Subject: Tracked crawler for seabed inspection

Hello,

We inspect harbour bottoms and cable routes from a small work ship. Divers get too little time down there, and swimming vehicles stir up the silt. We need an unmanned, tethered television crawler on two tracks. We would take four a year.

It must work at 100 m, drive at 0.45 m/s or more and turn on the spot on a concrete quay. It also has to climb our 15 degree slipway and hold itself there if power or commands fail. The silt is soft, so keep the mean pressure under the tracks below 10 kPa, reckoned on the weight in air. It must hang within 5 degrees of level and land on its tracks.

The camera should turn 130 degrees to each side, and tilt 25 degrees up and 55 down. We also want lamps, a scanning sonar and a locating pinger. The bow carries exchangeable tools of up to 50 kg. Lost lines and netting will catch on it, and a snag must not bend the frame.

The tether is ours: 200 m long, with four power and six signal cores, 400 V three-phase at up to 12 A, and the vehicle may draw 5.5 kW. We lift the vehicle by its armoured end, which takes a 6.5 t dee shackle. It must not bend tighter than 300 mm radius, and it can pull sideways with 2 kN. The davit lifts 1.3 t, tool included. The deck shelter takes 1.8 m width, 2.6 m length and 2.1 m height, at -20 to +45 °C.

We aim at 160,000 euros a vehicle, without tether and deck gear. The builder is a small yard of plateworkers, welders and machinists. Special tooling must stay under 10,000 euros in all, and two fitters assemble each vehicle.

Regards,
Head of Underwater Inspection

## Design

## What the slipway, the quay and the mud ask for

I allow 1,100 kg for the vehicle and 50 kg for the tool, so 11.3 kN in air. On the slipway the tracks must pull 11.3 × sin 15° = 2.9 kN, plus about 1.1 kN of rolling resistance.

Turning on concrete is harder. With friction of 0.6 and 1.7 m of belt on the ground, the resisting moment is 0.6 × 11.3 × 1.7 / 4 = 2.9 kN m. Over a track spacing of 1.17 m that is 2.5 kN a track, or 590 N m at a sprocket of 238 mm pitch radius. Rolling resistance comes on top, so I ask for 800 N m continuous.

Two belts 430 wide give a mean pressure of 11.3 / (2 × 0.43 × 1.7) = 7.7 kPa. Four wheels of the same width, with perhaps 150 mm of contact each, would press with 44 kPa.

## Weight low, buoyancy high

Tracks, drives and ballast lie low. Two floats 440 in diameter stand above them, 1,010 apart, with two dry housings between. Each float displaces about 95 litres. Bought syntactic foam would also do, but rolled shells are the yard's own trade and serve the price; a metal spinner makes the heads.

The frame is welded from 6061 box section, mostly 60 × 60 × 5, and floods and drains through drilled holes. Steel of the same sections would weigh almost three times as much and take more than half of the davit's margin. Stock sections and laser-cut plate need no dies at four vehicles a year.

The drives, camera and tools all sit forward. Ten steel bars at the stern, 105 kg together, are the price of that layout.

## Electric drives through the tether

Two tracks at 800 N m and 21.5 rpm take 3.6 kW at the sprockets. A hydraulic set at about 50% overall efficiency would draw 7.2 kW. The tether gives 5.5 kW. Electric drives need about 4.8 kW, so they win.

Each has a frameless 2.2 kW motor of 14.8 N m and a 66:1 planetary reducer. At 90% efficiency that gives 880 N m, within the reducer's 900. The belt runs at 1420 / 66 × 1.496 m = 32 m/min, or 0.54 m/s. A spring-applied 20 N m brake holds 1,320 N m at the sprocket, so either track alone holds 5.5 kN against the slipway's 2.9.

Motor, brake and reducer run in oil held 0.5 bar above the sea by one compensator. The face seal therefore never sees 10 bar. Each hose leaves through a valve that shuts if the hose tears.

The two drives meet at a keel plate in the middle. The sprocket's barrel reaches back over the shaft's bearings, so belt pull acts only 15 mm outside the outer one. At the peak of 1,200 N m the belt pulls 5 kN, and with 2 kN of pretension in each run the shaft carries 9. That is light work for two 32012 taper rollers, each rated above 80 kN.

## A belt without a big mould

A one-piece moulded track would need a mould far beyond the tooling allowance. I use conveyor belting, 430 × 10, spliced endless. Seventy-two cleats are bonded on outside, and lug bands cut from rubber plate inside. The cleat is the only moulded piece, and one small compression mould serves 576 a year.

Two toothed rings push eleven lugs each. At peak pull their flanks bear 5,000 / (22 × 20 × 16) = 0.7 MPa.

With the sprocket at the bow, forward pull passes round the rear idler. It then carries 2 × (5 + 2) = 14 kN, counting 2 kN of pretension. Disc springs behind the tension screw are preloaded to just that. Drive pull leaves them still, while a stone in the belt moves the idler up to 15 mm. The screw gives 40 mm each way and is turned from astern through a hole in the belt.

The road wheels are polyethylene and unsprung. At this speed I rely on the belt's rubber.

## Keeping 10 bar out

At 1 MPa the float's 10 mm shell carries 1 × 220 / 10 = 22 MPa. Welded 5052 yields at about 65. Two inner rings support each shell against buckling.

The electronics could share one housing. For the same room its bore grows from 268 to about 380, and a 20 mm end plate would go from 56 to about 112 MPa before any port is cut. Even trebled at a port, 56 stays under 6061-T6's 240. Two housings of 300 diameter also keep the inverters away from the video. Each tray comes out aft with its closure, so one fitter can work on it at the bench.

## Tether and lifting eye

The armour is shackled to an eye under the mast, set over the estimated centre of mass. Above it, twelve bent tubes flare into a trumpet. A solid spun cone would need a large former and catch the current. Along a bar the bend is 380 + 17.5 = 397 mm in radius, but the hoop that ties the bars lies inside them and interrupts it. A slack tail runs on to a sealed junction box, so its plug takes no pull.

## Camera, tools and snags

A worm gearmotor turns the camera head through 3:1 gears, with 22 N m and 15 degrees a second. Its can is oil-filled. In a dry can the lip seals would work at their full 10 bar rating. A hollow shaft passes the cable, and a pin in a groove stops the head at 155 degrees. The tilt actuator gives 20 N m; the camera and lamps need under 1.

The tool mount hangs on four clipped pins. It is painted steel, since it takes the knocks. Its centre tine catches lines, and a necked pin shears at about 2 × 12.6 mm² × 350 MPa × 25 / 80 = 2.8 kN on the tip.

## Cables, assembly and service

Drive cables lie on a tray that rests on the cross beams. Camera cables run under the top members on slotted tie plates.

The frame and track frames are welded first, and their mating pads are then machined. Drives are built on the bench and bolted into the track units, which are then dowelled and bolted to the frame. Sprockets are drawn on by a thread in the shaft's end, so two fitters can mount them without a press. Mast, housings, floats and camera follow. Belts come off once the idler wheels are out.

## Check against the brief

- **Width, length, height:** met without the tether's bend restrictor. 1.60 m, under 2.35 m with the idlers furthest aft and the lamps swung out, and 1.88 m. With the restrictor the height is open, as told under the tether's bend.
- **Davit, 1.3 t:** met on the estimate of 1.15 t with the tool; to be weighed.
- **Ground pressure:** met, 7.7 kPa mean. The bow end presses with about 13 kPa in air, as the vehicle is nose-heavy.
- **Speed, turning, slipway, holding:** met by calculation. 0.54 m/s, 800 N m against 590 plus rolling, and 6.7 kN against 4.0. One brake holds 5.5 kN against 2.9, and 0.5 s without commands drops its run signal. Grip on a weedy slipway, where friction of 0.27 is needed, is to be measured.
- **100 m:** met by calculation for the vessels, which still need a pressure test. Camera, lamps, sonar, pinger, tilt actuator and bulkhead sockets stand in the parts list as rated for 100 m, since common ones may not be. The cables' plugs are listed by size only and must be ordered for 100 m too.
- **Level hang and upright landing:** to be tested. I estimate buoyancy 200 mm above the centre of mass. In air a 50 kg tool tips the bow down by 50 × 0.9 / (1,150 × 0.58) = 0.07, or 4 degrees, which leaves little room for error. Submerged it tips further, as buoyancy takes off righting moment; that angle has to be calculated, and ballast shifted if it passes 5.
- **Supply:** met at 800 N m a track, with about 4.9 kW and 9.5 A. Both tracks at peak torque and full speed would exceed it, with about 4.8 × 1,200 / 800 = 7.2 kW. The controller must therefore read the inverters' power and lower both speeds as the torque rises (not in the model yet), so that the two drives together never draw more than 5.3 kW. The vehicle then takes 5.4 kW and about 9.5 × 5.4 / 4.9 = 10.5 A. The hardest pulls are slower, at about 0.54 × 5.3 / 7.2 = 0.40 m/s.
- **Camera:** met. 150 degrees each way in use, 30 up, 66 down. The tine stays hidden behind the bow bar and tool beam. Two lamps, a sonar and a pinger are fitted.
- **Shackle:** met; its 24 mm pin passes the eye's 32 mm hole. At 11.3 kN it bears with 20 MPa; the spine's welds still need a sum that allows for the davit's jerks.
- **Tether bend:** missed when a taut tether leans far out. The bars alone would give 397 mm, but the hoop holds the tether off them, and it turns by up to about 40 degrees over the hoop's 35 mm tube. At a still greater lean the ring near the mouth bends it as sharply. Moving both outside the bars would not cure this, as the tether could sink between two bars and lie on them there. Before release, a bought bend restrictor that locks at a radius above 300 mm must be added round the tether, from the mast's stem to beyond its mouth. Its bore depends on the tether's diameter and end fitting, which the buyer has still to give. From these I have to work out its seat in the stem, which is 120 mm wide over a 104 mm hole, and the load it bears when locked. From the foot to the bars' tips it measures 224 + 478 + 138 = 840 mm, so upright it would reach at least 2.04 m, close to the shelter's 2.1; how it is stowed is open too. The model still lacks it.
- **Side pull, 2 kN:** about 25 MPa in the mast's bars if they share it; welded 6061 yields at about 105. A tether pressing on one bar near the mouth must be reckoned too, as must the pedestal. The pedestal is to be pull-tested.
- **Tool, 50 kg:** met for a tool whose weight hangs at the beam, with 500 × 500 / 4 / 66,000 = 1 MPa in it; one that reaches far ahead must be checked.
- **Snags:** met at the tine for a pull aft, where the pin gives way. Caught just under the cheeks, it does so at 5.5 kN, which puts 2,750 × 251 / 11,500 = 60 MPa into the uprights, under 105. To be tested for a sideways pull and for the rest of the bow, which have no such release, once their stress at the tracks' 10 kN is known.
- **Storage:** met in size, but for the bend restrictor, whose stowing is open; the cold is to be tested. The polyethylene slide rails move about 3 mm at their outer screws at -20 °C, and their slots allow 4; at +45 °C they grow about 2. The acetal bushes shrink about 0.17 mm more than the aluminium idler wheels, against a press fit of 0.08, so they can sit loose until they warm up. Either their knurls are shown to hold then, or each gets a pin.
- **Price and tooling:** not costed. Stock sections, the built-up belt and bought reducers serve both. Quotes, hours, the cleat's mould and the heads' formers are to be added up before release. Two fitters need a hoist for the track units.

design.py (build123d, millimetres) builds the pieces and their assembly, and ends with product, the parts list, where each made piece names the folder of its shop programs. Its other words: bodies: what moves as one, the first standing still; joins: how the copies of a body hold; joints: a tree, each at 0 in the pose drawn; stops: copies that meet at the end of a range; couples: gears, screws, belts and cables; rolls: how it runs on the floor; springs: their two ends; order: each copy with the way it comes from, and how far; show: about six seconds of the product at work; along: threaded on before the wire is fixed; carries: the load of its use; yearly: how many are made in a year; spec: the ratings, loads, sizes and flows of such a product; drives: what moves each axis; tools: tool points with their payload; harnesses: wires and cables with their ends, holds and runs, cut to length. Part 1 of 5:

FILE: design.py
"""Tracked seabed crawler: a tethered television vehicle with two floats, two dry housings and a flaring tether guide."""

import math
from typing import NamedTuple

from build123d import *


# x runs across, y from bow to stern, z up. The left side (-x) comes first in every list of copies.
SIDES = (-1, 1)
RIGHT, LEFT, AFT, FORE, UP, DOWN = (1, 0, 0), (-1, 0, 0), (0, 1, 0), (0, -1, 0), (0, 0, 1), (0, 0, -1)


class Bar(NamedTuple):
    """A length of stock section, centred on its origin; w lies along the axis after its own."""
    kind: str
    axis: str
    w: float
    h: float
    wall: float
    length: float


class Turning(NamedTuple):
    """A round piece along z. Steps and bores follow each other from start as (diameter, end); grooves are (diameter, from, to)."""
    start: float
    steps: list
    bores: list = ()
    grooves: list = ()
    lead: float = 0.5


class Folding(NamedTuple):
    """Folded sheet: the corners of its middle line in a plane, its thickness and its inside radius."""
    plane: Plane
    corners: list
    t: float
    radius: float


class Drilling(NamedTuple):
    """A hole from its mouth; with a pitch it is tapped to its depth, and a reamed one is H7."""
    at: tuple
    along: tuple
    d: float
    depth: float
    pitch: float = 0
    blind: bool = False
    sink: float = 0
    reamed: bool = False


COARSE = {3: 0.5, 4: 0.7, 5: 0.8, 6: 1, 8: 1.25, 10: 1.5, 12: 1.75, 16: 2, 20: 2.5}  # ISO 261
CLEAR = {3: 3.2, 4: 4.5, 5: 5.5, 6: 6.6, 8: 9, 10: 11, 12: 13.5, 16: 17.5, 20: 22}
K5 = 0.006  # the mean oversize of a small bearing seat, ISO 286
RUN_OUT = 3  # pitches drilled beyond a blind thread
PORT_D, PORT_PITCH = 13.16, 1.337  # G1/4, ISO 228


def tapped(at, along, d, depth, blind=True):
    return Drilling(at, along, d, depth, COARSE[d], blind)


def earth_hole(at, along):
    """For an M5 earth screw; its seat is masked and stays bare."""
    return tapped(at, along, 5, 8.5)


def on_circle(diameter, count, first=0):
    turns = [math.radians(first + 360 * k / count) for k in range(count)]
    return [(diameter / 2 * math.cos(a), diameter / 2 * math.sin(a)) for a in turns]


def on_corners(width, height, x=0, y=0):
    return [(x + i * width / 2, y + j * height / 2) for i in SIDES for j in SIDES]


def both_halves(half):
    return [*half, *((-x, y) for x, y in reversed(half))]


# ---- Tracks
# Each is one endless strip of belting, with rubber cleats bonded on outside and two rows of drive lugs inside, by cold vulcanising cement.
WIDTH, TRACK_W = 1600, 430
TRACK_X = (WIDTH - TRACK_W) / 2
PITCH, TEETH, RUN_PITCHES = 68, 22, 25
WHEELBASE = PITCH * RUN_PITCHES
CLEATS = TEETH + 2 * RUN_PITCHES
PITCH_R = PITCH * TEETH / (2 * math.pi)
BELT_T = 10
CLEAT_FOOT, CLEAT_CROWN, CLEAT_H, CLEAT_EDGE, CLEAT_SHOULDER = 44, 30, 25, 5, 40  # it rounds off over the shoulder's length at each end
CLEAT_SEAT = BELT_T / 2 - 0.5  # it beds into the belt's buffed cover
DRUM_R = PITCH_R - BELT_T / 2
AXLE_Z = PITCH_R + CLEAT_SEAT + CLEAT_H
DRIVE_Y, IDLER_Y = -WHEELBASE / 2, WHEELBASE / 2
# Each row of lugs is two endless bands side by side; the rows also guide the belt between the twin wheels and the slide rails
LUG_BAND_T, LUG_BACK, LUG_FOOT, LUG_TIP, LUG_H, LUG_GAP = 25, 5, 38, 16, 30, 58
LUG_BAND_XS = [(LUG_GAP + LUG_BAND_T) / 2 + k * LUG_BAND_T for k in range(2)]
SPLICE_AT, SPLICE_PITCHES, FINGERS, FINGER_TAPER = 10, 5, 10, 9  # a vulcanised finger splice
KEY_HOLE, KEY_HOLE_AT = 23, RUN_PITCHES + 5  # one in each belt, between two cleats, for the tension screw's key

# ---- Wheels and track frames
WHEEL_IN, WHEEL_W, ROAD_D, BUSH_D, AXLE_D = 80, 50, 200, 50, 30
ROAD_FIRST, ROAD_PITCH = 340, 335  # the row stands clear of the slackened idler, and lets the sprocket slide off
ROAD_YS = [DRIVE_Y + ROAD_FIRST + k * ROAD_PITCH for k in range(4)]
ROAD_Z = AXLE_Z - DRUM_R + ROAD_D / 2
ROAD_WHEEL = Turning(0, [(ROAD_D, WHEEL_W)], [(BUSH_D, WHEEL_W)], lead=1)
IDLER_WINDOW_D, IDLER_WINDOWS = 110, on_circle(270, 6)
# Each bush is packed with grease between two seals, whose lips face the silt. Its flange lies on the face of the wheel that looks
# away from the belt's lugs, and passes their side thrust to the retainer; z counts from that face towards the beam.
WHEEL_SEAL, BUSH_FROM, BUSH_TO = (AXLE_D, 40, 7), -4.6, WHEEL_W + 4.6  # DIN 3760: shaft, bore, width
WHEEL_SEAL_ATS = (BUSH_FROM + WHEEL_SEAL[2] + 1, BUSH_TO - WHEEL_SEAL[2] - 1)
BUSH = Turning(BUSH_FROM, [(60, 0), (BUSH_D + 0.08, BUSH_TO)], [(WHEEL_SEAL[1], WHEEL_SEAL_ATS[0]), (AXLE_D, WHEEL_SEAL_ATS[1]), (WHEEL_SEAL[1], BUSH_TO)])
BUSH_KNURL = (10, 30)  # from and to; its crests are crushed in the wheel's bore
WHEEL_OUT = WHEEL_IN + WHEEL_W
AXLE_END = WHEEL_OUT + 5
AXLE = Turning(-AXLE_END, [(AXLE_D - 0.2, AXLE_END)], lead=1)
AXLE_HOLES = [tapped((0, 0, s * AXLE_END), (0, 0, -s), 10, 24) for s in SIDES]
THRUST_WASHER = (31, 56, 4)
RETAINER_D, RETAINER_T = 55, 5
BOSS_END = 71
IDLER_AXLE_D = 40  # between its journals; 100 MPa at the drive's peak torque with 2 kN of pretension
IDLER_AXLE = Turning(-AXLE_END, [(AXLE_D - 0.2, 0.3 - BOSS_END), (IDLER_AXLE_D - 0.2, BOSS_END - 0.3), (AXLE_D - 0.2, AXLE_END)], lead=1)
AXLE_BOSS = Turning(-BOSS_END, [(55, BOSS_END)], [(AXLE_D, BOSS_END)], lead=1)
BOSS_HOLES = [tapped((0, -27.5, 0), AFT, 8, 15, False)]
HANGER_W, HANGER_R, HANGER_H = 120, 42, 120
BEAM_FORE, BEAM_AFT = ROAD_YS[0] - HANGER_W / 2, 935  # it ends clear of the sprocket's teeth
BEAM = Bar("box", "Y", 160, 80, 6, BEAM_AFT - BEAM_FORE)
BEAM_Y = (BEAM_FORE + BEAM_AFT) / 2
SLACKEN, TAKE_UP, SLOT_W = 40, 40, IDLER_AXLE_D + 3  # the idler's axle runs clear of the slot's sides and stops at its ends
SLOT_L = SLACKEN + TAKE_UP + IDLER_AXLE_D
BAY = 680
STUB_YS = (-BAY / 2, BAY / 2)
BEAM_HOLES = [tapped((BEAM.h / 2, y - BEAM_Y, 0), LEFT, 6, BEAM.wall, False) for y in STUB_YS]
# Pads, drive plates and keel are machined after welding. A dowel in each pad, reamed from one jig in frame and track unit, takes the shear.
PAD, PAD_R, PAD_T, PAD_X, HEAVY_T = 160, 12, 18, 340, 20
PAD_BOLTS = on_corners(110, 110)
PAD_WASHER, PAD_DOWEL, PAD_DOWEL_X = (17, 40, 6), (16, 35), 55  # DIN 7349: 50 kN of preload bears on the pad with 50 MPa
PAD_HOLES = [*(Drilling((x, y, PAD_T / 2), DOWN, CLEAR[16], PAD_T) for x, y in PAD_BOLTS), Drilling((PAD_DOWEL_X, 0, PAD_T / 2), DOWN, PAD_DOWEL[0], PAD_T, reamed=True)]
STUB = Bar("box", "X", 60, 120, 5, TRACK_X - BEAM.h / 2 - PAD_X - PAD_T)
PLATE_T = 10
BEAM_CAP, BEAM_CAP_T = (104, 176), 15
BLOCK, BLOCK_Y = Bar("rect", "Y", BEAM.w - 2 * BEAM.wall - 1, BEAM.h - 2 * BEAM.wall - 1, 0, 160), -40  # it insulates the axle from the beam; its middle lies ahead of the axle
# The tension screw is threaded to its head and has a polyamide locking strip. A straight 17 key reaches it from astern, through the belt's key hole.
TENSION_D, TENSION_L, TENSION_Z, TENSION_WASHER = 20, 200, 35, (21, 37, 3)
TENSION_NUT_D, TENSION_NUT_Y = 36, -36
TENSION_NUT = Turning(-31, [(TENSION_NUT_D - 0.2, 31)], lead=1)
TENSION_NUT_HOLES = [tapped((TENSION_NUT_D / 2, 0, 0), LEFT, TENSION_D, TENSION_NUT_D, False)]
BLOCK_HOLES = [Drilling((0, s * BLOCK.length / 2, TENSION_Z), (0, -s, 0), CLEAR[TENSION_D], BLOCK.length / 2 - s * (TENSION_NUT_Y - BLOCK_Y)) for s in SIDES]
# The screw's head lies in a sleeve that bears on a stack of disc springs, which a nut holds preloaded to 14 kN against their seat.
# The drive's pull leaves them still; a stone in the belt draws the idler forward, until they lie flat after 15 at 25 kN. z counts aft from the beam's cap.
RECOIL_DISC, RECOIL_DISCS, RECOIL = (51, 100, 4, 7), 9, 15  # DIN 2093: bore, outside, thickness, free height; their number; the stroke
RECOIL_SEAT_T, RECOIL_L, RECOIL_NUT = 8, RECOIL_DISCS * RECOIL_DISC[2] + RECOIL, (45, 65, 10, 1.5)  # KM9, DIN 981
SLEEVE_D, SLEEVE_END = RECOIL_DISC[0] - 0.6, RECOIL_SEAT_T + RECOIL_L + 6
RECOIL_SLEEVE = Turning(-13, [(RECOIL_NUT[0], 0), (SLEEVE_D, RECOIL_SEAT_T + RECOIL_L), (66, SLEEVE_END)], [(CLEAR[TENSION_D], RECOIL_SEAT_T), (TENSION_WASHER[1] + 1, SLEEVE_END)], [(42.6, -2.5, 0)])
KEY_GUIDE = Turning(RECOIL_SEAT_T + TENSION_WASHER[2] + TENSION_D + 0.4, [(TENSION_WASHER[1] + 1.1, SLEEVE_END)], [(CLEAR[TENSION_D], SLEEVE_END)], lead=1)  # pressed in behind the head, so that the screw also slackens the belt
SEAT_SCREWS = [(s * 18, -45) for s in SIDES]
BEAM_CAP_HOLES = [tapped((x, y, BEAM_CAP_T / 2), DOWN, 8, BEAM_CAP_T, False) for x, y in SEAT_SCREWS]
IDLER_SPACER = Turning(BEAM.h / 2 + 0.3, [(55, BOSS_END)], [(IDLER_AXLE_D, BOSS_END)])
SLIDE_RAIL = Bar("rect", "Y", 15, 40, 0, 1100)
SLIDE_X = WHEEL_IN + SLIDE_RAIL.h / 2
RAIL_BEARER = Bar("box", "Y", 40, 40, 5, SLIDE_RAIL.length)
RAIL_SCREW_YS, RAIL_POST_YS = (-500, 0, 500), (-450, 450)
# The middle screw fixes the rail. The outer two are set snug in slots, so that it grows and shrinks freely on its bearer
RAIL_SLOT_YS, RAIL_SLOT_TRAVEL, RAIL_SINK = RAIL_SCREW_YS[::2], 8, 15.2
SLIDE_RAIL_HOLES = [Drilling((0, y, SLIDE_RAIL.w / 2), DOWN, CLEAR[5], SLIDE_RAIL.w, sink=RAIL_SINK) for y in RAIL_SCREW_YS]
RAIL_SCREW_SUNK = 2
BEARER_HOLES = [tapped((0, y, RAIL_BEARER.w / 2), DOWN, 5, RAIL_BEARER.wall, False) for y in RAIL_SCREW_YS]
RAIL_POST_H = DRUM_R - SLIDE_RAIL.w - RAIL_BEARER.w - BEAM.w / 2
RAIL_POST = both_halves([(35, 0), (125, RAIL_POST_H - 25), (125, RAIL_POST_H)])

# ---- Sprockets
# The teeth of two rings push the belt's lugs near their roots, eleven at a time, with 1 of play each way; the rims carry the belt.
RING_T, RING_X, TOOTH_ROOT, TOOTH_FLANK = 20, LUG_BAND_XS[0], (-LUG_H - 5, 18), [(-23, 14.7), (-14, 14.2), (-7, 13.2)]  # heights over the rims, and half widths
DISC_T, DISC_BORE, DISC_WINDOW_D, DISC_WINDOWS = 6, 280, 44, on_circle(378, TEETH // 2, 90)
RIM_T, RIM_W, MUD_HOLE = 5, WHEEL_W - DISC_T, 20
BARREL_D, BARREL_L, WEB_T = 300, 2 * (WHEEL_IN + RIM_W), 8
HUB_D, HUB_FROM, HUB_TO, SEAT_D = 105, 612, 730, 55
WEB_ATS = (626, 696)  # with hub and barrel the two webs close a box, and take the belt's overhung pull in their own planes
WEB_WINDOW_D, WEB_WINDOWS = 44, on_circle(200, 6)
HUB = Turning(HUB_FROM, [(HUB_D, HUB_TO)], [(SEAT_D, HUB_TO)], lead=1)
# A stud in the shaft's end and a hollow jack draw the hub on, so that no force passes the bearings. It comes off by a strongback
# that is bolted to its face and pushes on the shaft's end; set screws keep those threads clean.
PULLER_HOLES = [tapped((x, y, HUB_TO), DOWN, 10, 20) for x, y in on_circle(82, 4, 45)]

# ---- Track drives
# In their pieces z counts outward from the vehicle's middle plane, and x points aft.
# Oil is pumped in at the compensator's coupling until it runs clear from the bleed plugs on top of the drives and the camera's can;
# with these shut, it charges the compensator, which keeps it above sea pressure. The oil is left out
DRIVE_RATIO, DRIVE_D, FLANGE_D, PILOT_D, SEAL_BORE, REDUCER_D, STATOR_D = 66, 190, 240, 180, 156, 140, 155
LID_AT, SHIELD_AT, BRAKE_AT, SHIELD_WALL, CASE_AT, CORE_FROM, CORE_TO = HEAVY_T / 2, 19, 54, 94, 104, 146, 238
CASE_WALL, REDUCER_AT, FLANGE_AT, CASE_END, REDUCER_END, NOSE_END, COVER_END = 274, 294, 300, 320, 454, 580, 604
TAIL_BEARING, HEAD_BEARING = (20, 47, 14, 28.6), (25, 52, 15, 33.6)  # 6204, 6205: bore, outside, width, over the inner ring
TAPER_BEARING, CUP_W, TAPER_ATS, TAIL_BEARING_AT = (60, 95, 23), 17.5, (472, 547), 100  # 32012 to ISO 355, back to back; the cups bear on the cartridge's shoulder, and the nut sets them
PRELOAD_WASHER = (40, 46.5, 1)  # a wave spring behind each floating ball bearing; drawn flat at its fitted height
# Three bolts clamp the flanges of both lids to the keel, on jointing compound, so that nothing slides there; the spigots only centre them.
KEEL_HOLE, KEEL_BOLTS, LID_FLANGE, M10_WASHER = 50, [(-110, 0), (104, -36), (104, 36)], (246, DRIVE_D, 80), (10.5, 20, 2)  # flange: length, height, corner radius
BRAKE_D, BRAKE_BORE, PILOT_L = 100, 34, 3  # the brake is centred in the end shield, and the resolver in the brake


def cord_groove(bore, at):
    """The groove in a spigot for an O-ring of 3 mm cord, squeezed by a fifth."""
    return (bore - 4.8, at, at + 4)


DRIVE_LID = Turning(2, [(KEEL_HOLE - 0.3, LID_AT), (254, SHIELD_AT), (SEAL_BORE - 0.1, 29)], [(0, SHIELD_AT), (140, 29)], [cord_groove(SEAL_BORE, 22)], 1)
END_SHIELD = Turning(SHIELD_AT, [(DRIVE_D, CASE_AT), (SEAL_BORE - 0.1, 114)], [(SEAL_BORE, SHIELD_WALL - PILOT_L), (BRAKE_D, SHIELD_WALL), (40, TAIL_BEARING_AT - PRELOAD_WASHER[2]), (TAIL_BEARING[1], 114)], [cord_groove(SEAL_BORE, 107)], 1)
MOTOR_CASE = Turning(CASE_AT, [(DRIVE_D, FLANGE_AT), (FLANGE_D, CASE_END)],
                     [(SEAL_BORE, CORE_FROM), (STATOR_D, CORE_TO), (148, CASE_WALL), (HEAD_BEARING[1], CASE_WALL + HEAD_BEARING[2]), (45, REDUCER_AT), (REDUCER_D, 308), (SEAL_BORE, CASE_END)], lead=1)
CARTRIDGE_D, CUP_SEAT = 170, TAPER_BEARING[1] - 0.04  # P7
CARTRIDGE = Turning(309, [(SEAL_BORE - 0.1, CASE_END), (FLANGE_D, PAD_X), (PILOT_D - 0.14, PAD_X + PAD_T), (CARTRIDGE_D, 480), (140, NOSE_END)],
                    [(REDUCER_D + 2, REDUCER_END + 10), (CUP_SEAT, TAPER_ATS[0] + TAPER_BEARING[2]), (86, TAPER_ATS[1]), (CUP_SEAT, NOSE_END)], [cord_groove(SEAL_BORE, 313)], 1)
COLLAR_AT, COLLAR_D, FACE_SEAL_AT = TAPER_ATS[1] + TAPER_BEARING[2], 70, 594
FACE_SEAL = (COLLAR_D, 98, 9)  # it runs in the drive's oil; each half grips by a rubber ring, drawn in one with it
SEAL_COVER = Turning(COLLAR_AT, [(TAPER_BEARING[1] - 0.1, NOSE_END), (140, COVER_END)], [(82, FACE_SEAL_AT), (FACE_SEAL[1], COVER_END)], [cord_groove(TAPER_BEARING[1], 573)])
BEARING_NUT, SPROCKET_NUT = (55, 75, 11, 2), (50, 70, 11, 1.5)  # KM11 and KM10, DIN 981: thread, outside, width, pitch
SPLINE_D, SPLINE_END, SPLINE_PLAY = 50, 436, 0.05
SPLINE = (38, 1.25, 20, 0.8)  # JIS D 2001, 50 x 38 x 1.25: teeth, module, pressure angle, shift; its roots are hobbed 0.3 deeper
OUTPUT_SHAFT = Turning(381, [(SPLINE_D - 0.2 * SPLINE[1], REDUCER_END + 4), (BEARING_NUT[0], TAPER_ATS[0] + 5), (TAPER_BEARING[0] + 0.02, COLLAR_AT), (COLLAR_D, HUB_FROM), (SEAT_D + 0.02, HUB_TO - 4), (SPROCKET_NUT[0], HUB_TO + 14)],
                       grooves=[(45, SPLINE_END, REDUCER_END + 4), (52, TAPER_ATS[0], TAPER_ATS[0] + 5), (47.6, HUB_TO - 4, HUB_TO)], lead=1)
DRAW_HOLES = [tapped((0, 0, OUTPUT_SHAFT.steps[-1][1]), DOWN, 20, 42)]  # the thread of DIN 332-2 for this shaft
ROTOR_END_D, ROTOR_SEAT_D, RESOLVER_BORE = 19, 32, 12
ROTOR_SHAFT = Turning(34, [(RESOLVER_BORE - 0.03, BRAKE_AT - 2), (ROTOR_END_D - 0.02, TAIL_BEARING_AT), (TAIL_BEARING[0] + K5, TAIL_BEARING_AT + TAIL_BEARING[2]), (26, 140),
                           (ROTOR_SEAT_D + 0.04, CORE_TO), (38, 246), (31, CASE_WALL), (HEAD_BEARING[0] + K5, CASE_WALL + HEAD_BEARING[2]), (ROTOR_END_D - 0.02, 326)])


class Key(NamedTuple):
    """A parallel key to DIN 6885 A on the +x side of its shaft, sunk by depth, with its middle at z."""
    w: float
    h: float
    length: float
    depth: float
    shaft: float
    z: float

    @property
    def floor(self):
        return self.shaft / 2 - self.depth

    @property
    def roof(self):
        return self.floor + self.h + 0.3


SPROCKET_KEY = Key(16, 10, 100, 6, SEAT_D, 669)  # two, opposite each other, in a tight seat
BRAKE_KEY, SUN_KEY = Key(6, 6, 18, 3.5, ROTOR_END_D, 84), Key(6, 6, 18, 3.5, ROTOR_END_D, 312)
FLANGE_BOLTS, FLANGE_SCREWS = on_circle(215, 8, 22.5), on_circle(215, 4, 45)
TIE_SCREWS, REDUCER_SCREWS, COVER_SCREWS = on_circle(174, 4, 45), on_circle(126, 8, 22.5), on_circle(122, 6)
# The pilot alone centres the reducer, and its eight steel bolts, at 24 kN each, hold 1450 N m by friction. Four dowels, pressed into its ring, clock it and stop any creep.
DOWEL_D, DOWEL_L, DOWEL_SEAT, DOWEL_HOLE, REDUCER_DOWELS = 10, 35, 18, 10.5, on_circle(115, 4)
BRAKE_SCREWS, RESOLVER_SCREWS = on_circle(88, 3, 60), on_circle(62, 2, 90)
LEAD_WAY = (0, 64)  # where the stator's leads and the oil pass the end shield; a second way lies opposite


class Socket(NamedTuple):
    """A bulkhead socket or hose fitting that seals under its flange: its thread, its flange, its barrel and the height of its mouth."""
    thread: float
    flange: float
    barrel: float
    mouth: float
    pitch: float = 1.5


LARGE_SOCKET, SMALL_SOCKET, SOCKET_TAIL = Socket(20, 28, 23, 22), Socket(16, 21, 12, 15), 20
HEAD_SOCKET, TETHER_SOCKET = LARGE_SOCKET._replace(barrel=SMALL_SOCKET.barrel, mouth=SMALL_SOCKET.mouth), Socket(32, 48, 40, 32)
FITTING, FITTING_TAIL, PLUG_HEAD = Socket(PORT_D, 19, 14, 24, PORT_PITCH), 10, 5
SPOT_DEPTH = 3
DRIVE_SEAT, POWER_SOCKET_AT, SIGNAL_SOCKET_AT, OIL_PORT_AT = DRIVE_D / 2 - SPOT_DEPTH, 46, 78, 132
SHIELD_PLUGS, CARTRIDGE_PLUGS = (DRIVE_D / 2, 60), (CARTRIDGE_D / 2, 385)  # radius and z of a bleed plug on top and a drain plug underneath


def side_socket_holes(socket, radius, z, out=RIGHT, wall=16):
    mouth, inward = Vector(out) * radius + Vector(0, 0, z), -Vector(out)
    return [Drilling(tuple(mouth), tuple(inward), socket.flange + 3, SPOT_DEPTH, blind=True), Drilling(tuple(mouth + inward * SPOT_DEPTH), tuple(inward), socket.thread, wall, socket.pitch)]


def plug_holes(radius, z):
    return [hole for side in SIDES for hole in side_socket_holes(FITTING, radius, z, (0, side, 0))]


LID_HOLES = [Drilling((x, y, LID_AT), UP, CLEAR[d], SHIELD_AT - LID_AT) for d, screws in ((8, TIE_SCREWS), (10, KEEL_BOLTS)) for x, y in screws]
SHIELD_HOLES = [*(Drilling((x, y, SHIELD_AT), UP, CLEAR[8], CASE_AT - SHIELD_AT) for x, y in TIE_SCREWS),
                *(tapped((x, y, 114), DOWN, 5, 20, False) for x, y in BRAKE_SCREWS), *(Drilling((0, s * LEAD_WAY[1], 114), DOWN, 18, 20 + PILOT_L) for s in SIDES),
                *side_socket_holes(LARGE_SOCKET, DRIVE_D / 2, POWER_SOCKET_AT), *side_socket_holes(SMALL_SOCKET, DRIVE_D / 2, SIGNAL_SOCKET_AT), *plug_holes(*SHIELD_PLUGS)]
CASE_HOLES = [*(tapped((x, y, CASE_AT), UP, 8, 21) for x, y in TIE_SCREWS),
              *(Drilling((x, y, CASE_END), DOWN, CLEAR[12], CASE_END - FLANGE_AT) for x, y in FLANGE_BOLTS),
              *(Drilling((x, y, CASE_END), DOWN, CLEAR[8], CASE_END - FLANGE_AT) for x, y in FLANGE_SCREWS),
              *(tapped((x, y, REDUCER_AT), DOWN, 8, REDUCER_AT - CASE_WALL, False) for x, y in REDUCER_SCREWS),
              *(Drilling((x, y, REDUCER_AT), DOWN, DOWEL_HOLE, REDUCER_AT - CASE_WALL) for x, y in REDUCER_DOWELS),
              *side_socket_holes(FITTING, DRIVE_D / 2, OIL_PORT_AT)]
CARTRIDGE_HOLES = [*(Drilling((x, y, CASE_END), UP, CLEAR[12], PAD_X - CASE_END) for x, y in FLANGE_BOLTS),
                   *(tapped((x, y, CASE_END), UP, 8, PAD_X - CASE_END, False) for x, y in FLANGE_SCREWS),
                   *(tapped((x, y, NOSE_END), DOWN, 6, 14) for x, y in COVER_SCREWS), *plug_holes(*CARTRIDGE_PLUGS)]
COVER_HOLES = [Drilling((x, y, COVER_END), DOWN, CLEAR[6], COVER_END - NOSE_END) for x, y in COVER_SCREWS]
DRIVE_PLATE_R, DRIVE_ARM = 135, STUB_YS[0] - DRIVE_Y
DRIVE_PLATE_HOLES = [*(tapped((x, y, -PAD_T / 2), UP, 12, PAD_T, False) for x, y in FLANGE_BOLTS), *(hole._replace(at=(DRIVE_ARM + hole.at[0], hole.at[1], -PAD_T / 2), along=UP) for hole in PAD_HOLES)]

# ---- Frame; all its hollow sections flood
BOX, BOX_WALL, RAIL_X, FRAME_END, FRAME_TOP, LOW_TOP = 60, 5, 250, 990, 675, 430
CROSS_BEAM = Bar("box", "X", STUB.w, STUB.h, BOX_WALL, 2 * (PAD_X - PAD_T))
CROSS_BEAM_TOP = AXLE_Z + CROSS_BEAM.h / 2
TOP_RAIL = Bar("box", "Y", BOX, BOX, BOX_WALL, 2 * FRAME_END)
LOW_RAIL = Bar("box", "Y", BOX, BOX, BOX_WALL, BAY - BOX)
POST = Bar("box", "Z", BOX, BOX, 6, FRAME_TOP - BOX - CROSS_BEAM_TOP)
CROSS_MEMBER = Bar("box", "X", BOX, BOX, BOX_WALL, 2 * RAIL_X - BOX)
MEMBER_YS = (-840, -430, -150, 205, 500)
FLOOD_D, DRAIN_D, SPANNER_HOLE = 10, 20, 26
UPRIGHT_FOOT = 240
UPRIGHT = Bar("box", "Z", 80, 40, 4, FRAME_TOP - UPRIGHT_FOOT)
UPRIGHT_Y, UPRIGHT_Z = FRAME_END + UPRIGHT.h / 2, (FRAME_TOP + UPRIGHT_FOOT) / 2
LOW_MEMBER = Bar("angle", "X", 40, 80, 5, 2 * RAIL_X - UPRIGHT.w)
LOW_SLOT, LOW_SLOT_AT = (140, 14), (45, 50)  # length and width; across, and up from the member's heel
BOW_STRIP, BOW_STRIP_X, BOW_STRIP_ZS = Bar("rect", "Z", 30, 10, 0, LOW_MEMBER.h), -100, (-22, 22)  # a rubbing strip on the bow's low member
BOW_STRIP_HOLES = [Drilling((0, -BOW_STRIP.h / 2, z), AFT, CLEAR[5], BOW_STRIP.h, sink=11.2) for z in BOW_STRIP_ZS]
LOW_MEMBER_HOLES = [tapped((BOW_STRIP_X, 0, LOW_MEMBER.h / 2 + z), AFT, 5, LOW_MEMBER.wall, False) for z in BOW_STRIP_ZS]
END_BAR = Bar("box", "X", 36, 36, 2.5, 1400)
END_BAR_Z = FRAME_TOP + END_BAR.h / 2
BOW_PLATE, BOW_SLOT, BOW_SLOT_Y = (220, 110, 6), (90, 36), 14  # it takes a steadying line during launch
GUARD_D, GUARD_WALL, GUARD_BEND, GUARD_X, GUARD_Z = 30, 3, 60, 720, 774
GUARD_END_Z = FRAME_TOP + END_BAR.wall + GUARD_D / 2  # its ends lie in the end bars
GUARD_BOW = [(640, -UPRIGHT_Y, GUARD_END_Z), (800, -UPRIGHT_Y, GUARD_END_Z), (GUARD_X, -875, GUARD_Z)]
GUARD_PATH = [*GUARD_BOW, *((x, -y, z) for x, y, z in reversed(GUARD_BOW))]
DECK_Z, DECK = GUARD_Z + GUARD_D / 2, (370, 720, 8)
DECK_X, DECK_Y = 515, -465
CROSS_RAIL = Bar("rect", "X", 30, 20, 0, 2 * GUARD_X + GUARD_D)
OUTRIGGER_YS = (MEMBER_YS[0], MEMBER_YS[1], MEMBER_YS[2], MEMBER_YS[4])
OUTRIGGER = [(RAIL_X + BOX / 2, FRAME_TOP - BOX), (345, 640), (510, 735), (GUARD_X + 10, 735), (GUARD_X + 10, DECK_Z - GUARD_D), (GUARD_X - GUARD_D / 2, DECK_Z - GUARD_D),
             (GUARD_X - GUARD_D / 2, DECK_Z), (325, DECK_Z), (325, 720), (RAIL_X + BOX / 2, FRAME_TOP)]
KEEL_AFT, KEEL_TOP = DRIVE_ARM - CROSS_BEAM.w / 2, LOW_TOP - LOW_MEMBER.h - AXLE_Z
KEEL = [(KEEL_AFT, -50), (KEEL_AFT, 50), (-80, 50), (-120, KEEL_TOP), (-172, KEEL_TOP), (-172, 30), (-125, -18), (-50, -50)]  # carries the inner ends of both drives
KEEL_HOLES = [Drilling((x, y, HEAVY_T / 2), DOWN, CLEAR[10], HEAVY_T) for x, y in KEEL_BOLTS]
CABLE_TRAY, TIE_SLOT, TIE_YS = (220, 720, 3), (4, 12, 16), (280, 0, -280)  # slot: width, length, distance of a pair
TIE_PLATE, TIE_LANE, TIE_EDGE, TIE_REACH = (100, 90, 3), 28, 20, 50  # three lanes of slots, so far from the plate's end and from the middle of its member
TIE_X, HOSE_TIE, CAN_HOSE_TIE_Y, OUTRIGGER_TIE, OUTRIGGER_TIE_SLOPE = 168, (190, -550), -935, (440, 730), 20
ANODE = (56, 18)
BALLAST = Bar("rect", "X", 60, 40, 0, 2 * RAIL_X + BOX)  # 10 kg each
BALLAST_YS = [600 + 80 * k for k in range(5)]
BALLAST_HOLES = [Drilling((s * RAIL_X, 0, BALLAST.h / 2), DOWN, CLEAR[10], BALLAST.h) for s in SIDES]


def flood_holes(bar):
    """A hole near each end, underneath; an upright has only one, aft near its top."""
    reach = bar.length / 2 - 45
    if bar.axis == "Z":
        return [Drilling((0, bar.h / 2, reach), FORE, FLOOD_D, bar.wall)]
    return [Drilling((s * reach, 0, -bar.h / 2) if bar.axis == "X" else (0, s * reach, -bar.w / 2), UP, FLOOD_D, bar.wall) for s in SIDES]


# ---- Tool mount, compensator and pinger
TOOL_BEAM = Bar("box", "X", 60, 160, 4, 690)
TOOL_Y, TOOL_FOOT, TOOL_T = -1070, 180, 8
TOOL_Z, TOOL_CHEEK_Z = TOOL_FOOT + TOOL_BEAM.h / 2, UPRIGHT_FOOT + 50
TOOL_PIN_ZS, TOOL_CHEEK, CHEEK_PLAY = (-26, 26), (52, 92), 0.8
CHEEK_OUT = UPRIGHT.w / 2 + CHEEK_PLAY + TOOL_T
PIN_CLIP, PIN_CLIP_AT = (9, 18.5, 1.1), -CHEEK_OUT - 1.7  # DIN 6799: groove, outside, thickness
TOOL_PIN = Turning(PIN_CLIP_AT - 6, [(12, CHEEK_OUT), (20, CHEEK_OUT + 5)], grooves=[(PIN_CLIP[0], PIN_CLIP_AT, PIN_CLIP_AT + PIN_CLIP[2] + 0.05)], lead=1)
TOOL_PAD = both_halves([(90, -TOOL_BEAM.h / 2), (90, 155), (60, 185)])
TOOL_PAD_HOLES = on_corners(110, 50, y=130)
# The tine hangs on a pin between two cheeks that grip the beam's webs. A necked pin under the first shears at 3 kN on the tip and lets it swing aft
TINE_W, TINE_T, TINE_PLAY, TINE_PIN_Z, SHEAR_PIN_Z = 60, 20, 0.5, -20, -45  # z counts from the beam's underside
TINE = both_halves([(16, -100), (TINE_W / 2, -75), (TINE_W / 2, -5)])
TINE_HOLES = [Drilling((TINE_W / 2, z, 0), LEFT, d, TINE_W) for z, d in ((TINE_PIN_Z, 12.2), (SHEAR_PIN_Z, 8.2))]
NOSE_Y, NOSE_H = -TOOL_BEAM.w / 2 - 20, 185  # a plate closes the cheeks in front, up to over the beam
TINE_CHEEK = [(16, -61), (TOOL_BEAM.w / 2 + 14, -10), (TOOL_BEAM.w / 2 + 14, 70), (0, 70), (0, NOSE_H), (NOSE_Y, NOSE_H), (NOSE_Y, -10), (-16, -61)]
TINE_CHEEK_HOLES = [Drilling((0, hole.at[1], TOOL_T / 2), DOWN, hole.d, TOOL_T) for hole in TINE_HOLES]
TINE_OUT = TINE_W / 2 + TINE_PLAY + TOOL_T
SHEAR_CLIP, SHEAR_NECK = (6, 12, 0.7), (4, 1.5)  # neck: diameter, width
TINE_CLIP_AT, SHEAR_CLIP_AT = (-TINE_OUT - clip[2] - 0.5 for clip in (PIN_CLIP, SHEAR_CLIP))
TINE_PIN = Turning(TINE_CLIP_AT - 4, [(12, TINE_OUT), (18, TINE_OUT + 4)], grooves=[(PIN_CLIP[0], TINE_CLIP_AT, TINE_CLIP_AT + PIN_CLIP[2] + 0.05)], lead=1)
SHEAR_PIN = Turning(SHEAR_CLIP_AT - 4, [(8, TINE_OUT), (12, TINE_OUT + 4)],
                    grooves=[(SHEAR_CLIP[0], SHEAR_CLIP_AT, SHEAR_CLIP_AT + SHEAR_CLIP[2] + 0.05),
                             *((SHEAR_NECK[0], *(s * (TINE_W + TINE_PLAY) / 2 + k * SHEAR_NECK[1] / 2 for k in SIDES)) for s in SIDES)])
OIL_Y, OIL_TRAY, OIL_TRAY_Y = -735, (2 * RAIL_X + 50, 400, 5), -785
OIL_TRAY_BOLTS, OIL_SCREWS = on_corners(2 * RAIL_X, 240), on_circle(200, 4, 45)
COMPENSATOR = Turning(0, [(310, 70), (150, 110), (40, 133)], lead=3)
OIL_PORT_Z, OIL_PORT_TURNS = 28, (115, 65, -50, -130)  # three hoses and the fill coupling
# Each hose leaves through a valve that shuts if the hose tears, and saves the oil of the other two units.
# The level transmitter's socket faces aft; the pilot is warned at half the reserve, and the drives stop at a fifth, while the oil is still above sea pressure
OIL_VALVE_L = 24
OIL_COVER_D, OIL_COVER_CROWN, OIL_COVER_KNUCKLE, OIL_COVER_T = 370, 380, 40, 2
PINGER_Y, PINGER_D, PINGER_H = -958, 60, 110
PINGER_POST = Turning(0, [(30, 90)])
PINGER_POST_HOLES = [tapped((0, 0, 0), UP, 8, 23), tapped((0, 0, 90), DOWN, 8, 19)]
UPRIGHT_HOLES = [Drilling((UPRIGHT.w / 2, 0, TOOL_CHEEK_Z + z - UPRIGHT_Z), LEFT, 12.5, UPRIGHT.w) for z in TOOL_PIN_ZS]
POST_HOLES = [*flood_holes(POST), tapped((BOX / 2, 0, 50), LEFT, 6, POST.wall, False)]
CROSS_BEAM_HOLES = [*flood_holes(CROSS_BEAM), *(Drilling((s * RAIL_X, 0, CROSS_BEAM.h / 2), DOWN, DRAIN_D, BOX_WALL) for s in SIDES)]  # the posts drain through the beam
BOW_RAIL_HOLES = [*flood_holes(LOW_RAIL), *(tapped((0, OIL_TRAY_Y + y + BAY, BOX / 2), DOWN, 5, BOX_WALL, False) for _, y in OIL_TRAY_BOLTS[:2])]
STERN_RAIL_HOLES = [*(Drilling((0, y - BAY, BOX / 2), DOWN, CLEAR[10], BOX_WALL) for y in BALLAST_YS),
                    *(Drilling((0, y - BAY, -BOX / 2), UP, SPANNER_HOLE, BOX_WALL) for y in BALLAST_YS)]

# ---- Floats
FLOAT_D, FLOAT_T, FLOAT_L, FLOAT_X, FLOAT_Y = 440, 10, 420, 505, -255
HEAD_CROWN, HEAD_KNUCKLE = 270, 110
STIFFENER_BORE, STIFFENER_YS = 350, (-120, 120)
SEAM_BAND_W, SEAM_BAND_T = 30, 3  # a butt strap over each girth seam
LINER_W, LINER_T, LINER_SQUEEZE = 60, 6, 1.5
HOOD_L, HOOD_T = 340, 4
HOOD_R = FLOAT_D / 2 + LINER_T - LINER_SQUEEZE + HOOD_T / 2
HOOD = Folding(Plane.XZ, both_halves([(-HOOD_R - 36, HOOD_T / 2), (-HOOD_R, HOOD_T / 2), (-HOOD_R, HOOD_R * math.tan(math.radians(15))), (-HOOD_R * math.tan(math.radians(30)), HOOD_R)]), HOOD_T, 5)
HOOD_BOLTS, SADDLE_BOLTS = on_corners(2 * (HOOD_R + 21), 240), on_corners(190, 160)
FLOAT_Z = DECK_Z + DECK[2] + HOOD_R + HOOD_T / 2

# ---- Dry housings: power on the left, control on the right; in their round pieces z points aft
HOUSING_D, HOUSING_X, HOUSING_Z, HOUSING_FORE = 300, 158, 850, -620
HOUSING_L, HOUSING_BORE, CLOSURE_BORE, CLOSURE_T, DOME_T = 880, 268, 270, 20, 8
CLOSURE_Y = HOUSING_FORE + HOUSING_L
CHOCK_T, CHOCK_D, CHOCK_YS = 25, 297, (MEMBER_YS[1], MEMBER_YS[3])  # cradles and clamps lie in grooves of the tubes
CHOCK_PLAYS = (1.5, 0.4)  # the aft groove locates the tube
HOUSING_TUBE = Turning(-HOUSING_L, [(HOUSING_D, 0)], [(HOUSING_BORE, -40), (CLOSURE_BORE, 0)],
                       [(CHOCK_D, *(y - CLOSURE_Y + s * (CHOCK_T / 2 + play) for s in SIDES)) for y, play in zip(CHOCK_YS, CHOCK_PLAYS)], 2)
CLOSURE_RING_ATS = (-25, -11)  # two O-rings of 5.33 cord
CLOSURE = Turning(-35, [(CLOSURE_BORE - 0.1, 0), (HOUSING_D - 2, CLOSURE_T)], [(234, 0), (0, CLOSURE_T)], [(CLOSURE_BORE - 8.6, z - 3.15, z + 3.15) for z in CLOSURE_RING_ATS], 1)
CLOSURE_SCREWS = on_circle(285, 12, 15)
LARGE_PORTS, SMALL_PORTS, VACUUM_PORT = [(x, 70) for x in (-55, 0, 55)], [(x, 20) for x in (-75, 0, 75)], (0, -88)
LEVEL_PORT = (38, 12)  # for the oil level's cable; blanked on the power housing
TRAY_W, TRAY_T, TRAY_TOP, TRAY_L, TRAY_SCREWS = 190, 5, -55, 750, [(x, -22) for x in (-70, 0, 70)]
TRAY = Folding(Plane.YZ, [(-TRAY_L, -HOUSING_BORE / 2), (-TRAY_L, TRAY_TOP - TRAY_T / 2), (-TRAY_T / 2, TRAY_TOP - TRAY_T / 2), (-TRAY_T / 2, -10)], TRAY_T, 7)
# The joint faces of tube and closure and the seats of the anodes stay bare, and a lead bonds each tube to the frame
TUBE_EARTH, CLOSURE_ANODE = earth_hole((0, HOUSING_D / 2, -18), FORE), (0, -42)
CLOSURE_EARTHS = [earth_hole((x, y, 0), UP) for x, y in ((-30, 40), (30, 40), (-30, 5))]  # incoming earth, filter, tray
TUBE_HOLES = [*(tapped((x, y, 0), DOWN, 6, 18) for x, y in CLOSURE_SCREWS), TUBE_EARTH]
CLOSURE_HOLES = [*(Drilling((x, y, CLOSURE_T), DOWN, CLEAR[6], CLOSURE_T) for x, y in CLOSURE_SCREWS),
                 *(Drilling((x, y, CLOSURE_T), DOWN, LARGE_SOCKET.thread, CLOSURE_T, LARGE_SOCKET.pitch) for x, y in LARGE_PORTS),
                 *(Drilling((x, y, CLOSURE_T), DOWN, SMALL_SOCKET.thread, CLOSURE_T, SMALL_SOCKET.pitch) for x, y in [*SMALL_PORTS, LEVEL_PORT]),
                 Drilling((*VACUUM_PORT, CLOSURE_T), DOWN, PORT_D, CLOSURE_T, PORT_PITCH), *(tapped((x, y, 0), UP, 6, 13) for x, y in TRAY_SCREWS),
                 tapped((*CLOSURE_ANODE, CLOSURE_T), DOWN, 6, 9), *CLOSURE_EARTHS]


class Unit(NamedTuple):
    """A bought unit or a board on a tray: its width, length and height, and its places from the closure's middle."""
    w: float
    length: float
    h: float
    places: list

    def feet(self, x=0, y=0):
        """Four fixings near the corners, or two on a small unit."""
        corners = on_corners(self.w - 12, self.length - 12, x, y)
        return corners if self.w * self.length > 7000 else corners[::3]


INVERTER, MAINS_FILTER, SUPPLY = Unit(85, 210, 100, [(-46, -385), (46, -385)]), Unit(85, 110, 70, [(-46, -665)]), Unit(85, 110, 70, [(46, -665)])
MODEM, COMPASS = Unit(100, 160, 40, [(-35, -420)]), Unit(50, 60, 30, [(55, -400)])
PROBE_SPOTS, PROBE_HEAD, BILGE_GAP = [(0, -70), (0, -590)], 5, 1.5  # a leak probe near each end reaches through the tray into the bilge
PROBE_HOLES = [tapped((x, y, TRAY_TOP), DOWN, 8, TRAY_T, False) for x, y in PROBE_SPOTS]
BRAKE_BOARD, CONTROL_BOARD = Unit(110, 70, 2, [(0, -160)]), Unit(130, 100, 2, [(0, -190)])
BOARD_SPACER = (5.5, 10, 5)  # across flats, height, stud
# The bridges lead the inverters' heat to the wall through soft pads, which take up the scatter of tube and weldment.
# The thin tray gives, and two spring plungers under the crown press it down on them.
HEAT_BRIDGE_YS, GAP_PAD_T, GAP_PAD_SQUEEZE = (-307, -359, -411, -463), 3, 0.5
HEAT_BRIDGE_R = HOUSING_BORE / 2 - GAP_PAD_T + GAP_PAD_SQUEEZE
PLUNGER_SPOTS, PLUNGER_D, PLUNGER_L, PLUNGER_NOSE = [(0, -255), (0, -512)], 16, 24, 6
PLUNGER_POST_H = HOUSING_BORE / 2 - PLUNGER_NOSE - TRAY_TOP
PLUNGER_POST = Turning(0, [(24, PLUNGER_POST_H)])
PLUNGER_POST_HOLES = [tapped((0, 0, 0), UP, 8, 18), tapped((0, 0, PLUNGER_POST_H), DOWN, PLUNGER_D, PLUNGER_L + 4)]
TRAY_EARTH = tapped((50, -100, TRAY_TOP), DOWN, 5, TRAY_T, False)
POWER_UNITS, CONTROL_UNITS = (INVERTER, MAINS_FILTER, SUPPLY), (MODEM, COMPASS)
CRADLE, KEEPER = (550, FRAME_TOP - HOUSING_Z, -70), (176, 94, 152)  # width, bottom and top from the housings' axes; the clamp is a wedge between their shoulders
# The rod, tightened to 20 N m, draws the clamp down on a spacer tube, so that each rubber pad is squeezed by a sixth and presses with about 1.4 kN
KEEPER_PAD_ARC, KEEPER_PAD_LEAN, KEEPER_PAD_T, KEEPER_PAD_SQUEEZE = 23, 40, 10, 1.6
KEEPER_D = CHOCK_D + 2 * (KEEPER_PAD_T - KEEPER_PAD_SQUEEZE)
KEEPER_SPACER = Bar("tube", "Z", 16, 16, 2.5, KEEPER[1] - CRADLE[1])
KEEPER_HOLES = [Drilling((0, KEEPER[2], 0), FORE, CLEAR[10], KEEPER[2] - KEEPER[1])]
CRADLE_SCREW_XS, CRADLE_FOOT, CRADLE_NOTCH, CRADLE_WASHER = (-85, 85), 12, (26, 4), (5.3, 15, 1.2)  # its own screws lie in notches (width, corner radius) under the tubes
CRADLE_HOLES = [Drilling((0, CRADLE[2], 0), FORE, KEEPER_SPACER.w + 0.5, CRADLE[2] - CRADLE[1]), *(Drilling((x, CRADLE[1], 0), AFT, CLEAR[5], CRADLE_FOOT) for x in CRADLE_SCREW_XS)]
MEMBER_HOLES = [Drilling((0, 0, BOX / 2), DOWN, CLEAR[10], BOX_WALL), Drilling((0, 0, -BOX / 2), UP, SPANNER_HOLE, BOX_WALL),
                *(tapped((x, 0, BOX / 2), DOWN, 5, BOX_WALL, False) for x in CRADLE_SCREW_XS)]
KEEPER_ROD = 370

# ---- Pedestal, junction box and mast
MAST_Y = -165  # the mast and the eye under it stand over the centre of mass
PEDESTAL_TOP, PEDESTAL_FORE, PEDESTAL_AFT, PEDESTAL_T = 1185, MAST_Y - 170, MEMBER_YS[3] - BOX / 2, 8
COWL = Folding(Plane.XZ, both_halves([(-205, 1028), (-164, PEDESTAL_TOP - PEDESTAL_T / 2)]), PEDESTAL_T, 12)
HAND_HOLE, HAND_HOLE_Y = (200, 110, 25), 95  # over the tether's plug
GABLE = [(217, 1012), (172, PEDESTAL_TOP)]
PEDESTAL_FRONT, VENT_D, VENT_Z = both_halves([(GABLE[0][0], 940), *GABLE]), 18, 1159
PORTAL = both_halves([(295, FRAME_TOP), (365, 760), (365, 980), (285, 1050), (207, 1050), GABLE[1]])
HOUSING_GAP, HOUSING_LIFT = 5, 15  # the housings are lifted over the stern bar
WINDOW, WINDOW_SILL = (276, 108, 6), 1010  # width, height, corner radius
# Behind the window a dark well keeps shackle and tether off the housings
WELL_W, WELL_T, WELL_BACK, WELL_TOP, WELL_SLOT, WELL_NOTCH = 330, 3, -20, 1140, (26, 162), (60, 1075)  # slot: round the eye; notch: width and floor, for the tether's tail
WELL = Folding(Plane.YZ, [(PEDESTAL_FORE - MAST_Y, -WELL_T / 2), (WELL_BACK - MAST_Y, -WELL_T / 2), (WELL_BACK - MAST_Y, WELL_TOP - WINDOW_SILL)], WELL_T, 5)
# The tether's armour ends in the mast's stem and is shackled to the eye through the window; its slack tail runs aft to the junction box
SPINE_T, SPINE_FOOT, SPINE_TOP, EYE_Z, EYE_D, EYE_HOLE, EYE_CHEEK = 12, FRAME_TOP - BOX + 5, WINDOW_SILL - WELL_T, 1060, 100, 32, (80, 6)

SPINE = [(MEMBER_YS[1] + BOX / 2, SPINE_FOOT), *((MEMBER_YS[2] + y, z) for y, z in both_halves([(-BOX / 2, SPINE_FOOT), (-BOX / 2, FRAME_TOP)])), (PEDESTAL_AFT, SPINE_FOOT), (PEDESTAL_AFT, 1050), (WELL_BACK + 20, SPINE_TOP),
         *((MAST_Y + y, z) for y, z in both_halves([(80, SPINE_TOP), (EYE_D / 2 - 4, EYE_Z)])), (PEDESTAL_FORE, SPINE_TOP), (PEDESTAL_FORE, 890), (MEMBER_YS[1] + BOX / 2, FRAME_TOP)]
SHACKLE_PIN, SHACKLE_BAR, SHACKLE_JAW, SHACKLE_REACH, SHACKLE_EYE = 24, 22, 36, 96, 52  # reach: from the pin to the middle of the crown
SHACKLE_OUT, SHACKLE_Z = SHACKLE_JAW / 2 + SHACKLE_BAR + 1, EYE_Z - (EYE_HOLE - SHACKLE_PIN) / 2
SHACKLE_DROOP = math.degrees(math.asin((SHACKLE_Z - WINDOW_SILL - SHACKLE_BAR / 2) / SHACKLE_REACH))  # with no tether it lies on the well's floor
SHACKLE_THREAD = Drilling((1 - SHACKLE_JAW / 2, 0, 0), LEFT, SHACKLE_PIN, SHACKLE_BAR + 2, 3)
# The junction box hangs behind the portal with its lid aft; its z points forward from the lid's seat
JUNCTION, JUNCTION_ROOM, JUNCTION_R, JUNCTION_Z, JUNCTION_LID_T = (240, 112, 70), (194, 64, 50), 16, 1105, 10
GROOVE_LAND, GROOVE_W, GROOVE_DEPTH = 6, 4, 2.3  # for an O-ring of 3 mm cord; the lid closes metal to metal on bare faces
JUNCTION_GROOVE = (JUNCTION_ROOM[0] + 2 * GROOVE_LAND, JUNCTION_ROOM[1] + 2 * GROOVE_LAND, JUNCTION_R + GROOVE_LAND)
JUNCTION_SCREWS, JUNCTION_MOUNTS = [*on_corners(54, 96), *on_corners(162, 96), *on_corners(226, 44)], on_corners(222, 94)
JUNCTION_PORT_Z, JUNCTION_PROBE, JUNCTION_PROBE_X = 26, (24, 12, 5), 60  # mains leave on the left, telemetry on the right
JUNCTION_EARTHS = [earth_hole((-45, 20, JUNCTION_ROOM[2]), UP), earth_hole((-80, 20, JUNCTION_ROOM[2]), UP), earth_hole((55, JUNCTION[1] / 2, 35), FORE)]  # tether, mains cable, frame
JUNCTION_HOLES = [*(tapped((x, y, 0), UP, 5, 12) for x, y in JUNCTION_SCREWS), *(Drilling((x, y, 0), UP, CLEAR[8], JUNCTION[2]) for x, y in JUNCTION_MOUNTS),
                  Drilling((0, 0, JUNCTION[2]), DOWN, TETHER_SOCKET.thread, SOCKET_TAIL, TETHER_SOCKET.pitch),
                  *(hole for out in (LEFT, RIGHT) for hole in side_socket_holes(LARGE_SOCKET, JUNCTION[0] / 2, JUNCTION_PORT_Z, out, SOCKET_TAIL))]
PORTAL_EARTHS = [tapped((x, z, -PEDESTAL_T / 2), UP, 5, PEDESTAL_T, False) for x, z in ((-275, 1015), (275, 1015), (140, 1160))]
PORTAL_HOLES = [*(tapped((x, JUNCTION_Z + y, -PEDESTAL_T / 2), UP, 8, PEDESTAL_T, False) for x, y in JUNCTION_MOUNTS), *PORTAL_EARTHS]
JUNCTION_LID_HOLES = [Drilling((0, 0, JUNCTION_LID_T), DOWN, PORT_D, JUNCTION_LID_T, PORT_PITCH),  # for the vacuum test
                      *(Drilling((x, y, JUNCTION_LID_T), DOWN, CLEAR[5], JUNCTION_LID_T) for x, y in JUNCTION_SCREWS)]
MAST_FOOT, MAST_BORE, MAST_BOLTS = (344, 15), 104, on_circle(250, 8, 22.5)
MAST_Z = PEDESTAL_TOP + MAST_FOOT[1]
MAST_BARS, BAR_D, MAST_WALL, STEM_R, STEM_H, FLARE_R, FLARE_ANGLE, BAR_TIP = 12, 35, 3, 77.5, 224, 380, 72, 138
BAR_DRAINS = on_circle(2 * STEM_R, MAST_BARS)  # each bar drains through the foot and the cowl
TOP_RING_D, TOP_RING_AT, HOOP_D, HOOP_HOLE, HOOP_ANGLE = 40, 126, 35, 8, 45  # the ring lies on the bars, so far along their open tips
GUSSET = [(0, 0), (55, 0), (55, 8), (8, 65), (0, 65)]


def on_flare(angle, lift=0, along=0):
    """Radius and height of a point by a mast bar: so far round its bend, lifted toward the mast's inside, and on along its tangent."""
    a = math.radians(angle)
    return (STEM_R + FLARE_R - (FLARE_R + lift) * math.cos(a) + along * math.sin(a), STEM_H + (FLARE_R + lift) * math.sin(a) + along * math.cos(a))


TOP_RING_R, TOP_RING_H = on_flare(FLARE_ANGLE, (BAR_D + TOP_RING_D) / 2, TOP_RING_AT)
HOOP_R, HOOP_H = on_flare(HOOP_ANGLE, (BAR_D + HOOP_D) / 2)  # it lies inside the bars, like the ring
HOOP_HOLES = [Drilling((HOOP_R, 0, -HOOP_D / 2 - 0.2), UP, HOOP_HOLE, 2 * MAST_WALL)]  # it floods
TOP_RING_HOLES = [Drilling((TOP_RING_R, 0, -TOP_RING_D / 2 - 0.2), UP, HOOP_HOLE, 2 * MAST_WALL)]  # it floods

# ---- Camera unit; z counts from the top of its shelf
PAN_X, PAN_Y, SHELF_T, SHELF_W = 445, -880, 6, 410
SHELF_Z = DECK_Z + CROSS_RAIL.h + SHELF_T
SHELF_LEG_Y = END_BAR.w / 2 + SHELF_T / 2 - UPRIGHT_Y - PAN_Y
SHELF = Folding(Plane.YZ, [(SHELF_LEG_Y, FRAME_TOP + 3 - SHELF_Z), (SHELF_LEG_Y, -SHELF_T / 2), (125, -SHELF_T / 2)], SHELF_T, 9)
SHELF_ARCH_R, SHELF_ARCH_TOP, SHELF_BOLT_X, SHELF_HOLE = 170, -42, 176, 24
END_BAR_HOLES = [Drilling((PAN_X + s * SHELF_BOLT_X, -way[1] * END_BAR.w / 2, 0), way, d, END_BAR.wall) for s in SIDES for way, d in ((AFT, 15), (FORE, CLEAR[8]))]  # the heads pass the front wall
CROSS_RAIL_HOLES = [tapped((PAN_X + s * SHELF_BOLT_X, 0, CROSS_RAIL.h / 2), DOWN, 6, CROSS_RAIL.h, False) for s in SIDES]
# Two pointed cheeks guard the can and its plugs; each is folded aft at its outer edge, and the left one has a sight hole for the hose fitting.
HORN_X, HORN_Y, HORN_H, HORN_WEB, HORN_HOLE = 198, -94, 184, 56, (20, (146, 60))
HORN_FRONT = [(120, 0), (HORN_X, 0), (HORN_X, HORN_H), (182, HORN_H), (168, 138), (138, 112)]
HORNS = {s: Folding(Plane.XY, [(s * x, y) for x, y in ((HORN_FRONT[0][0], HORN_Y + SHELF_T / 2), (HORN_X - SHELF_T / 2, HORN_Y + SHELF_T / 2), (HORN_X - SHELF_T / 2, HORN_Y + HORN_WEB))], SHELF_T, SHELF.radius) for s in SIDES}
HORN_SIDE = [(HORN_Y, 0), (HORN_Y + HORN_WEB, 0), (HORN_Y + HORN_WEB, 110), (HORN_Y + 16, HORN_H), (HORN_Y, HORN_H)]
SONAR, SONAR_FLANGE, SONAR_LEAD_Z = Turning(0, [(56, 55), (50, 90)], lead=4), (160, 40, 5), 36  # it hangs on the two front screws of the can and looks out under the arch
CAN_W, CAN_FACET, CAN_EDGE = 244, 48, 4  # a square with its corners cut back, and the radius of its upright edges
CAN_CORNERS = both_halves([(CAN_W / 2 - CAN_FACET, -CAN_W / 2), (CAN_W / 2, CAN_FACET - CAN_W / 2), (CAN_W / 2, CAN_W / 2 - CAN_FACET), (CAN_W / 2 - CAN_FACET, CAN_W / 2)])
CAN_D, CAN_H, CAN_END, CAN_SPIGOT, CAN_BORE = 288, 245, 40, 52, 222  # its pieces are turned round before the flats are milled
PAN_BEARING, PAN_SEAL, PAN_SEAL_AT = (25, 47, 12, 32), (25, 40, 7), 30  # 6005
CAN_CAP = Turning(0, [(CAN_D, CAN_END), (CAN_BORE - 0.1, CAN_SPIGOT)], [(27, PAN_SEAL_AT), (PAN_SEAL[1], CAN_END), (PAN_BEARING[1] + 0.03, CAN_SPIGOT)], [cord_groove(CAN_BORE, 44)], 1)
CAN_TUBE = Turning(CAN_END, [(CAN_D, CAN_H - CAN_END)], [(CAN_BORE, CAN_SPIGOT + 2), (220, CAN_H - CAN_SPIGOT - 2), (CAN_BORE, CAN_H - CAN_END)], lead=1)
CAN_SCREWS, CAN_SCREW_SUNK, CAN_MOUNTS, PILLARS = on_circle(240, 8, 22.5), 7, on_circle(190, 4, 45), on_corners(160, 50, y=-10)
CAN_SEAT, CAN_SOCKET_Z, CAN_PORT_Z, CAN_BLEED = CAN_W / 2, 140, 76, (0, -95)
SOCKET_GUARD, SOCKET_GUARD_Y, GUARD_SCREWS = Bar("angle", "Z", 35, 15, 3, 112), 27, [(9.5, s * 40) for s in SIDES]
SOCKET_GUARD_HOLES = [Drilling((SOCKET_GUARD.wall, y, z), LEFT, CLEAR[4], SOCKET_GUARD.wall) for y, z in GUARD_SCREWS]
CAN_CAP_HOLES = [h for x, y in CAN_SCREWS for h in (Drilling((x, y, 0), UP, 11, CAN_SCREW_SUNK, blind=True), Drilling((x, y, CAN_SCREW_SUNK), UP, CLEAR[6], CAN_END - CAN_SCREW_SUNK))]
CAN_LID_HOLES = [*CAN_CAP_HOLES, Drilling((*CAN_BLEED, 0), UP, FITTING.flange + 3, PLUG_HEAD, blind=True),
                 Drilling((*CAN_BLEED, PLUG_HEAD), UP, PORT_D, FITTING_TAIL + 3, PORT_PITCH, True), Drilling((*CAN_BLEED, PLUG_HEAD), UP, 8, CAN_SPIGOT - PLUG_HEAD)]
CAN_BASE_HOLES = [*CAN_CAP_HOLES, *(tapped((x, y, 0), UP, 8, 18) for x, y in CAN_MOUNTS), *(tapped((x, y, CAN_SPIGOT), DOWN, 5, 13) for x, y in PILLARS)]
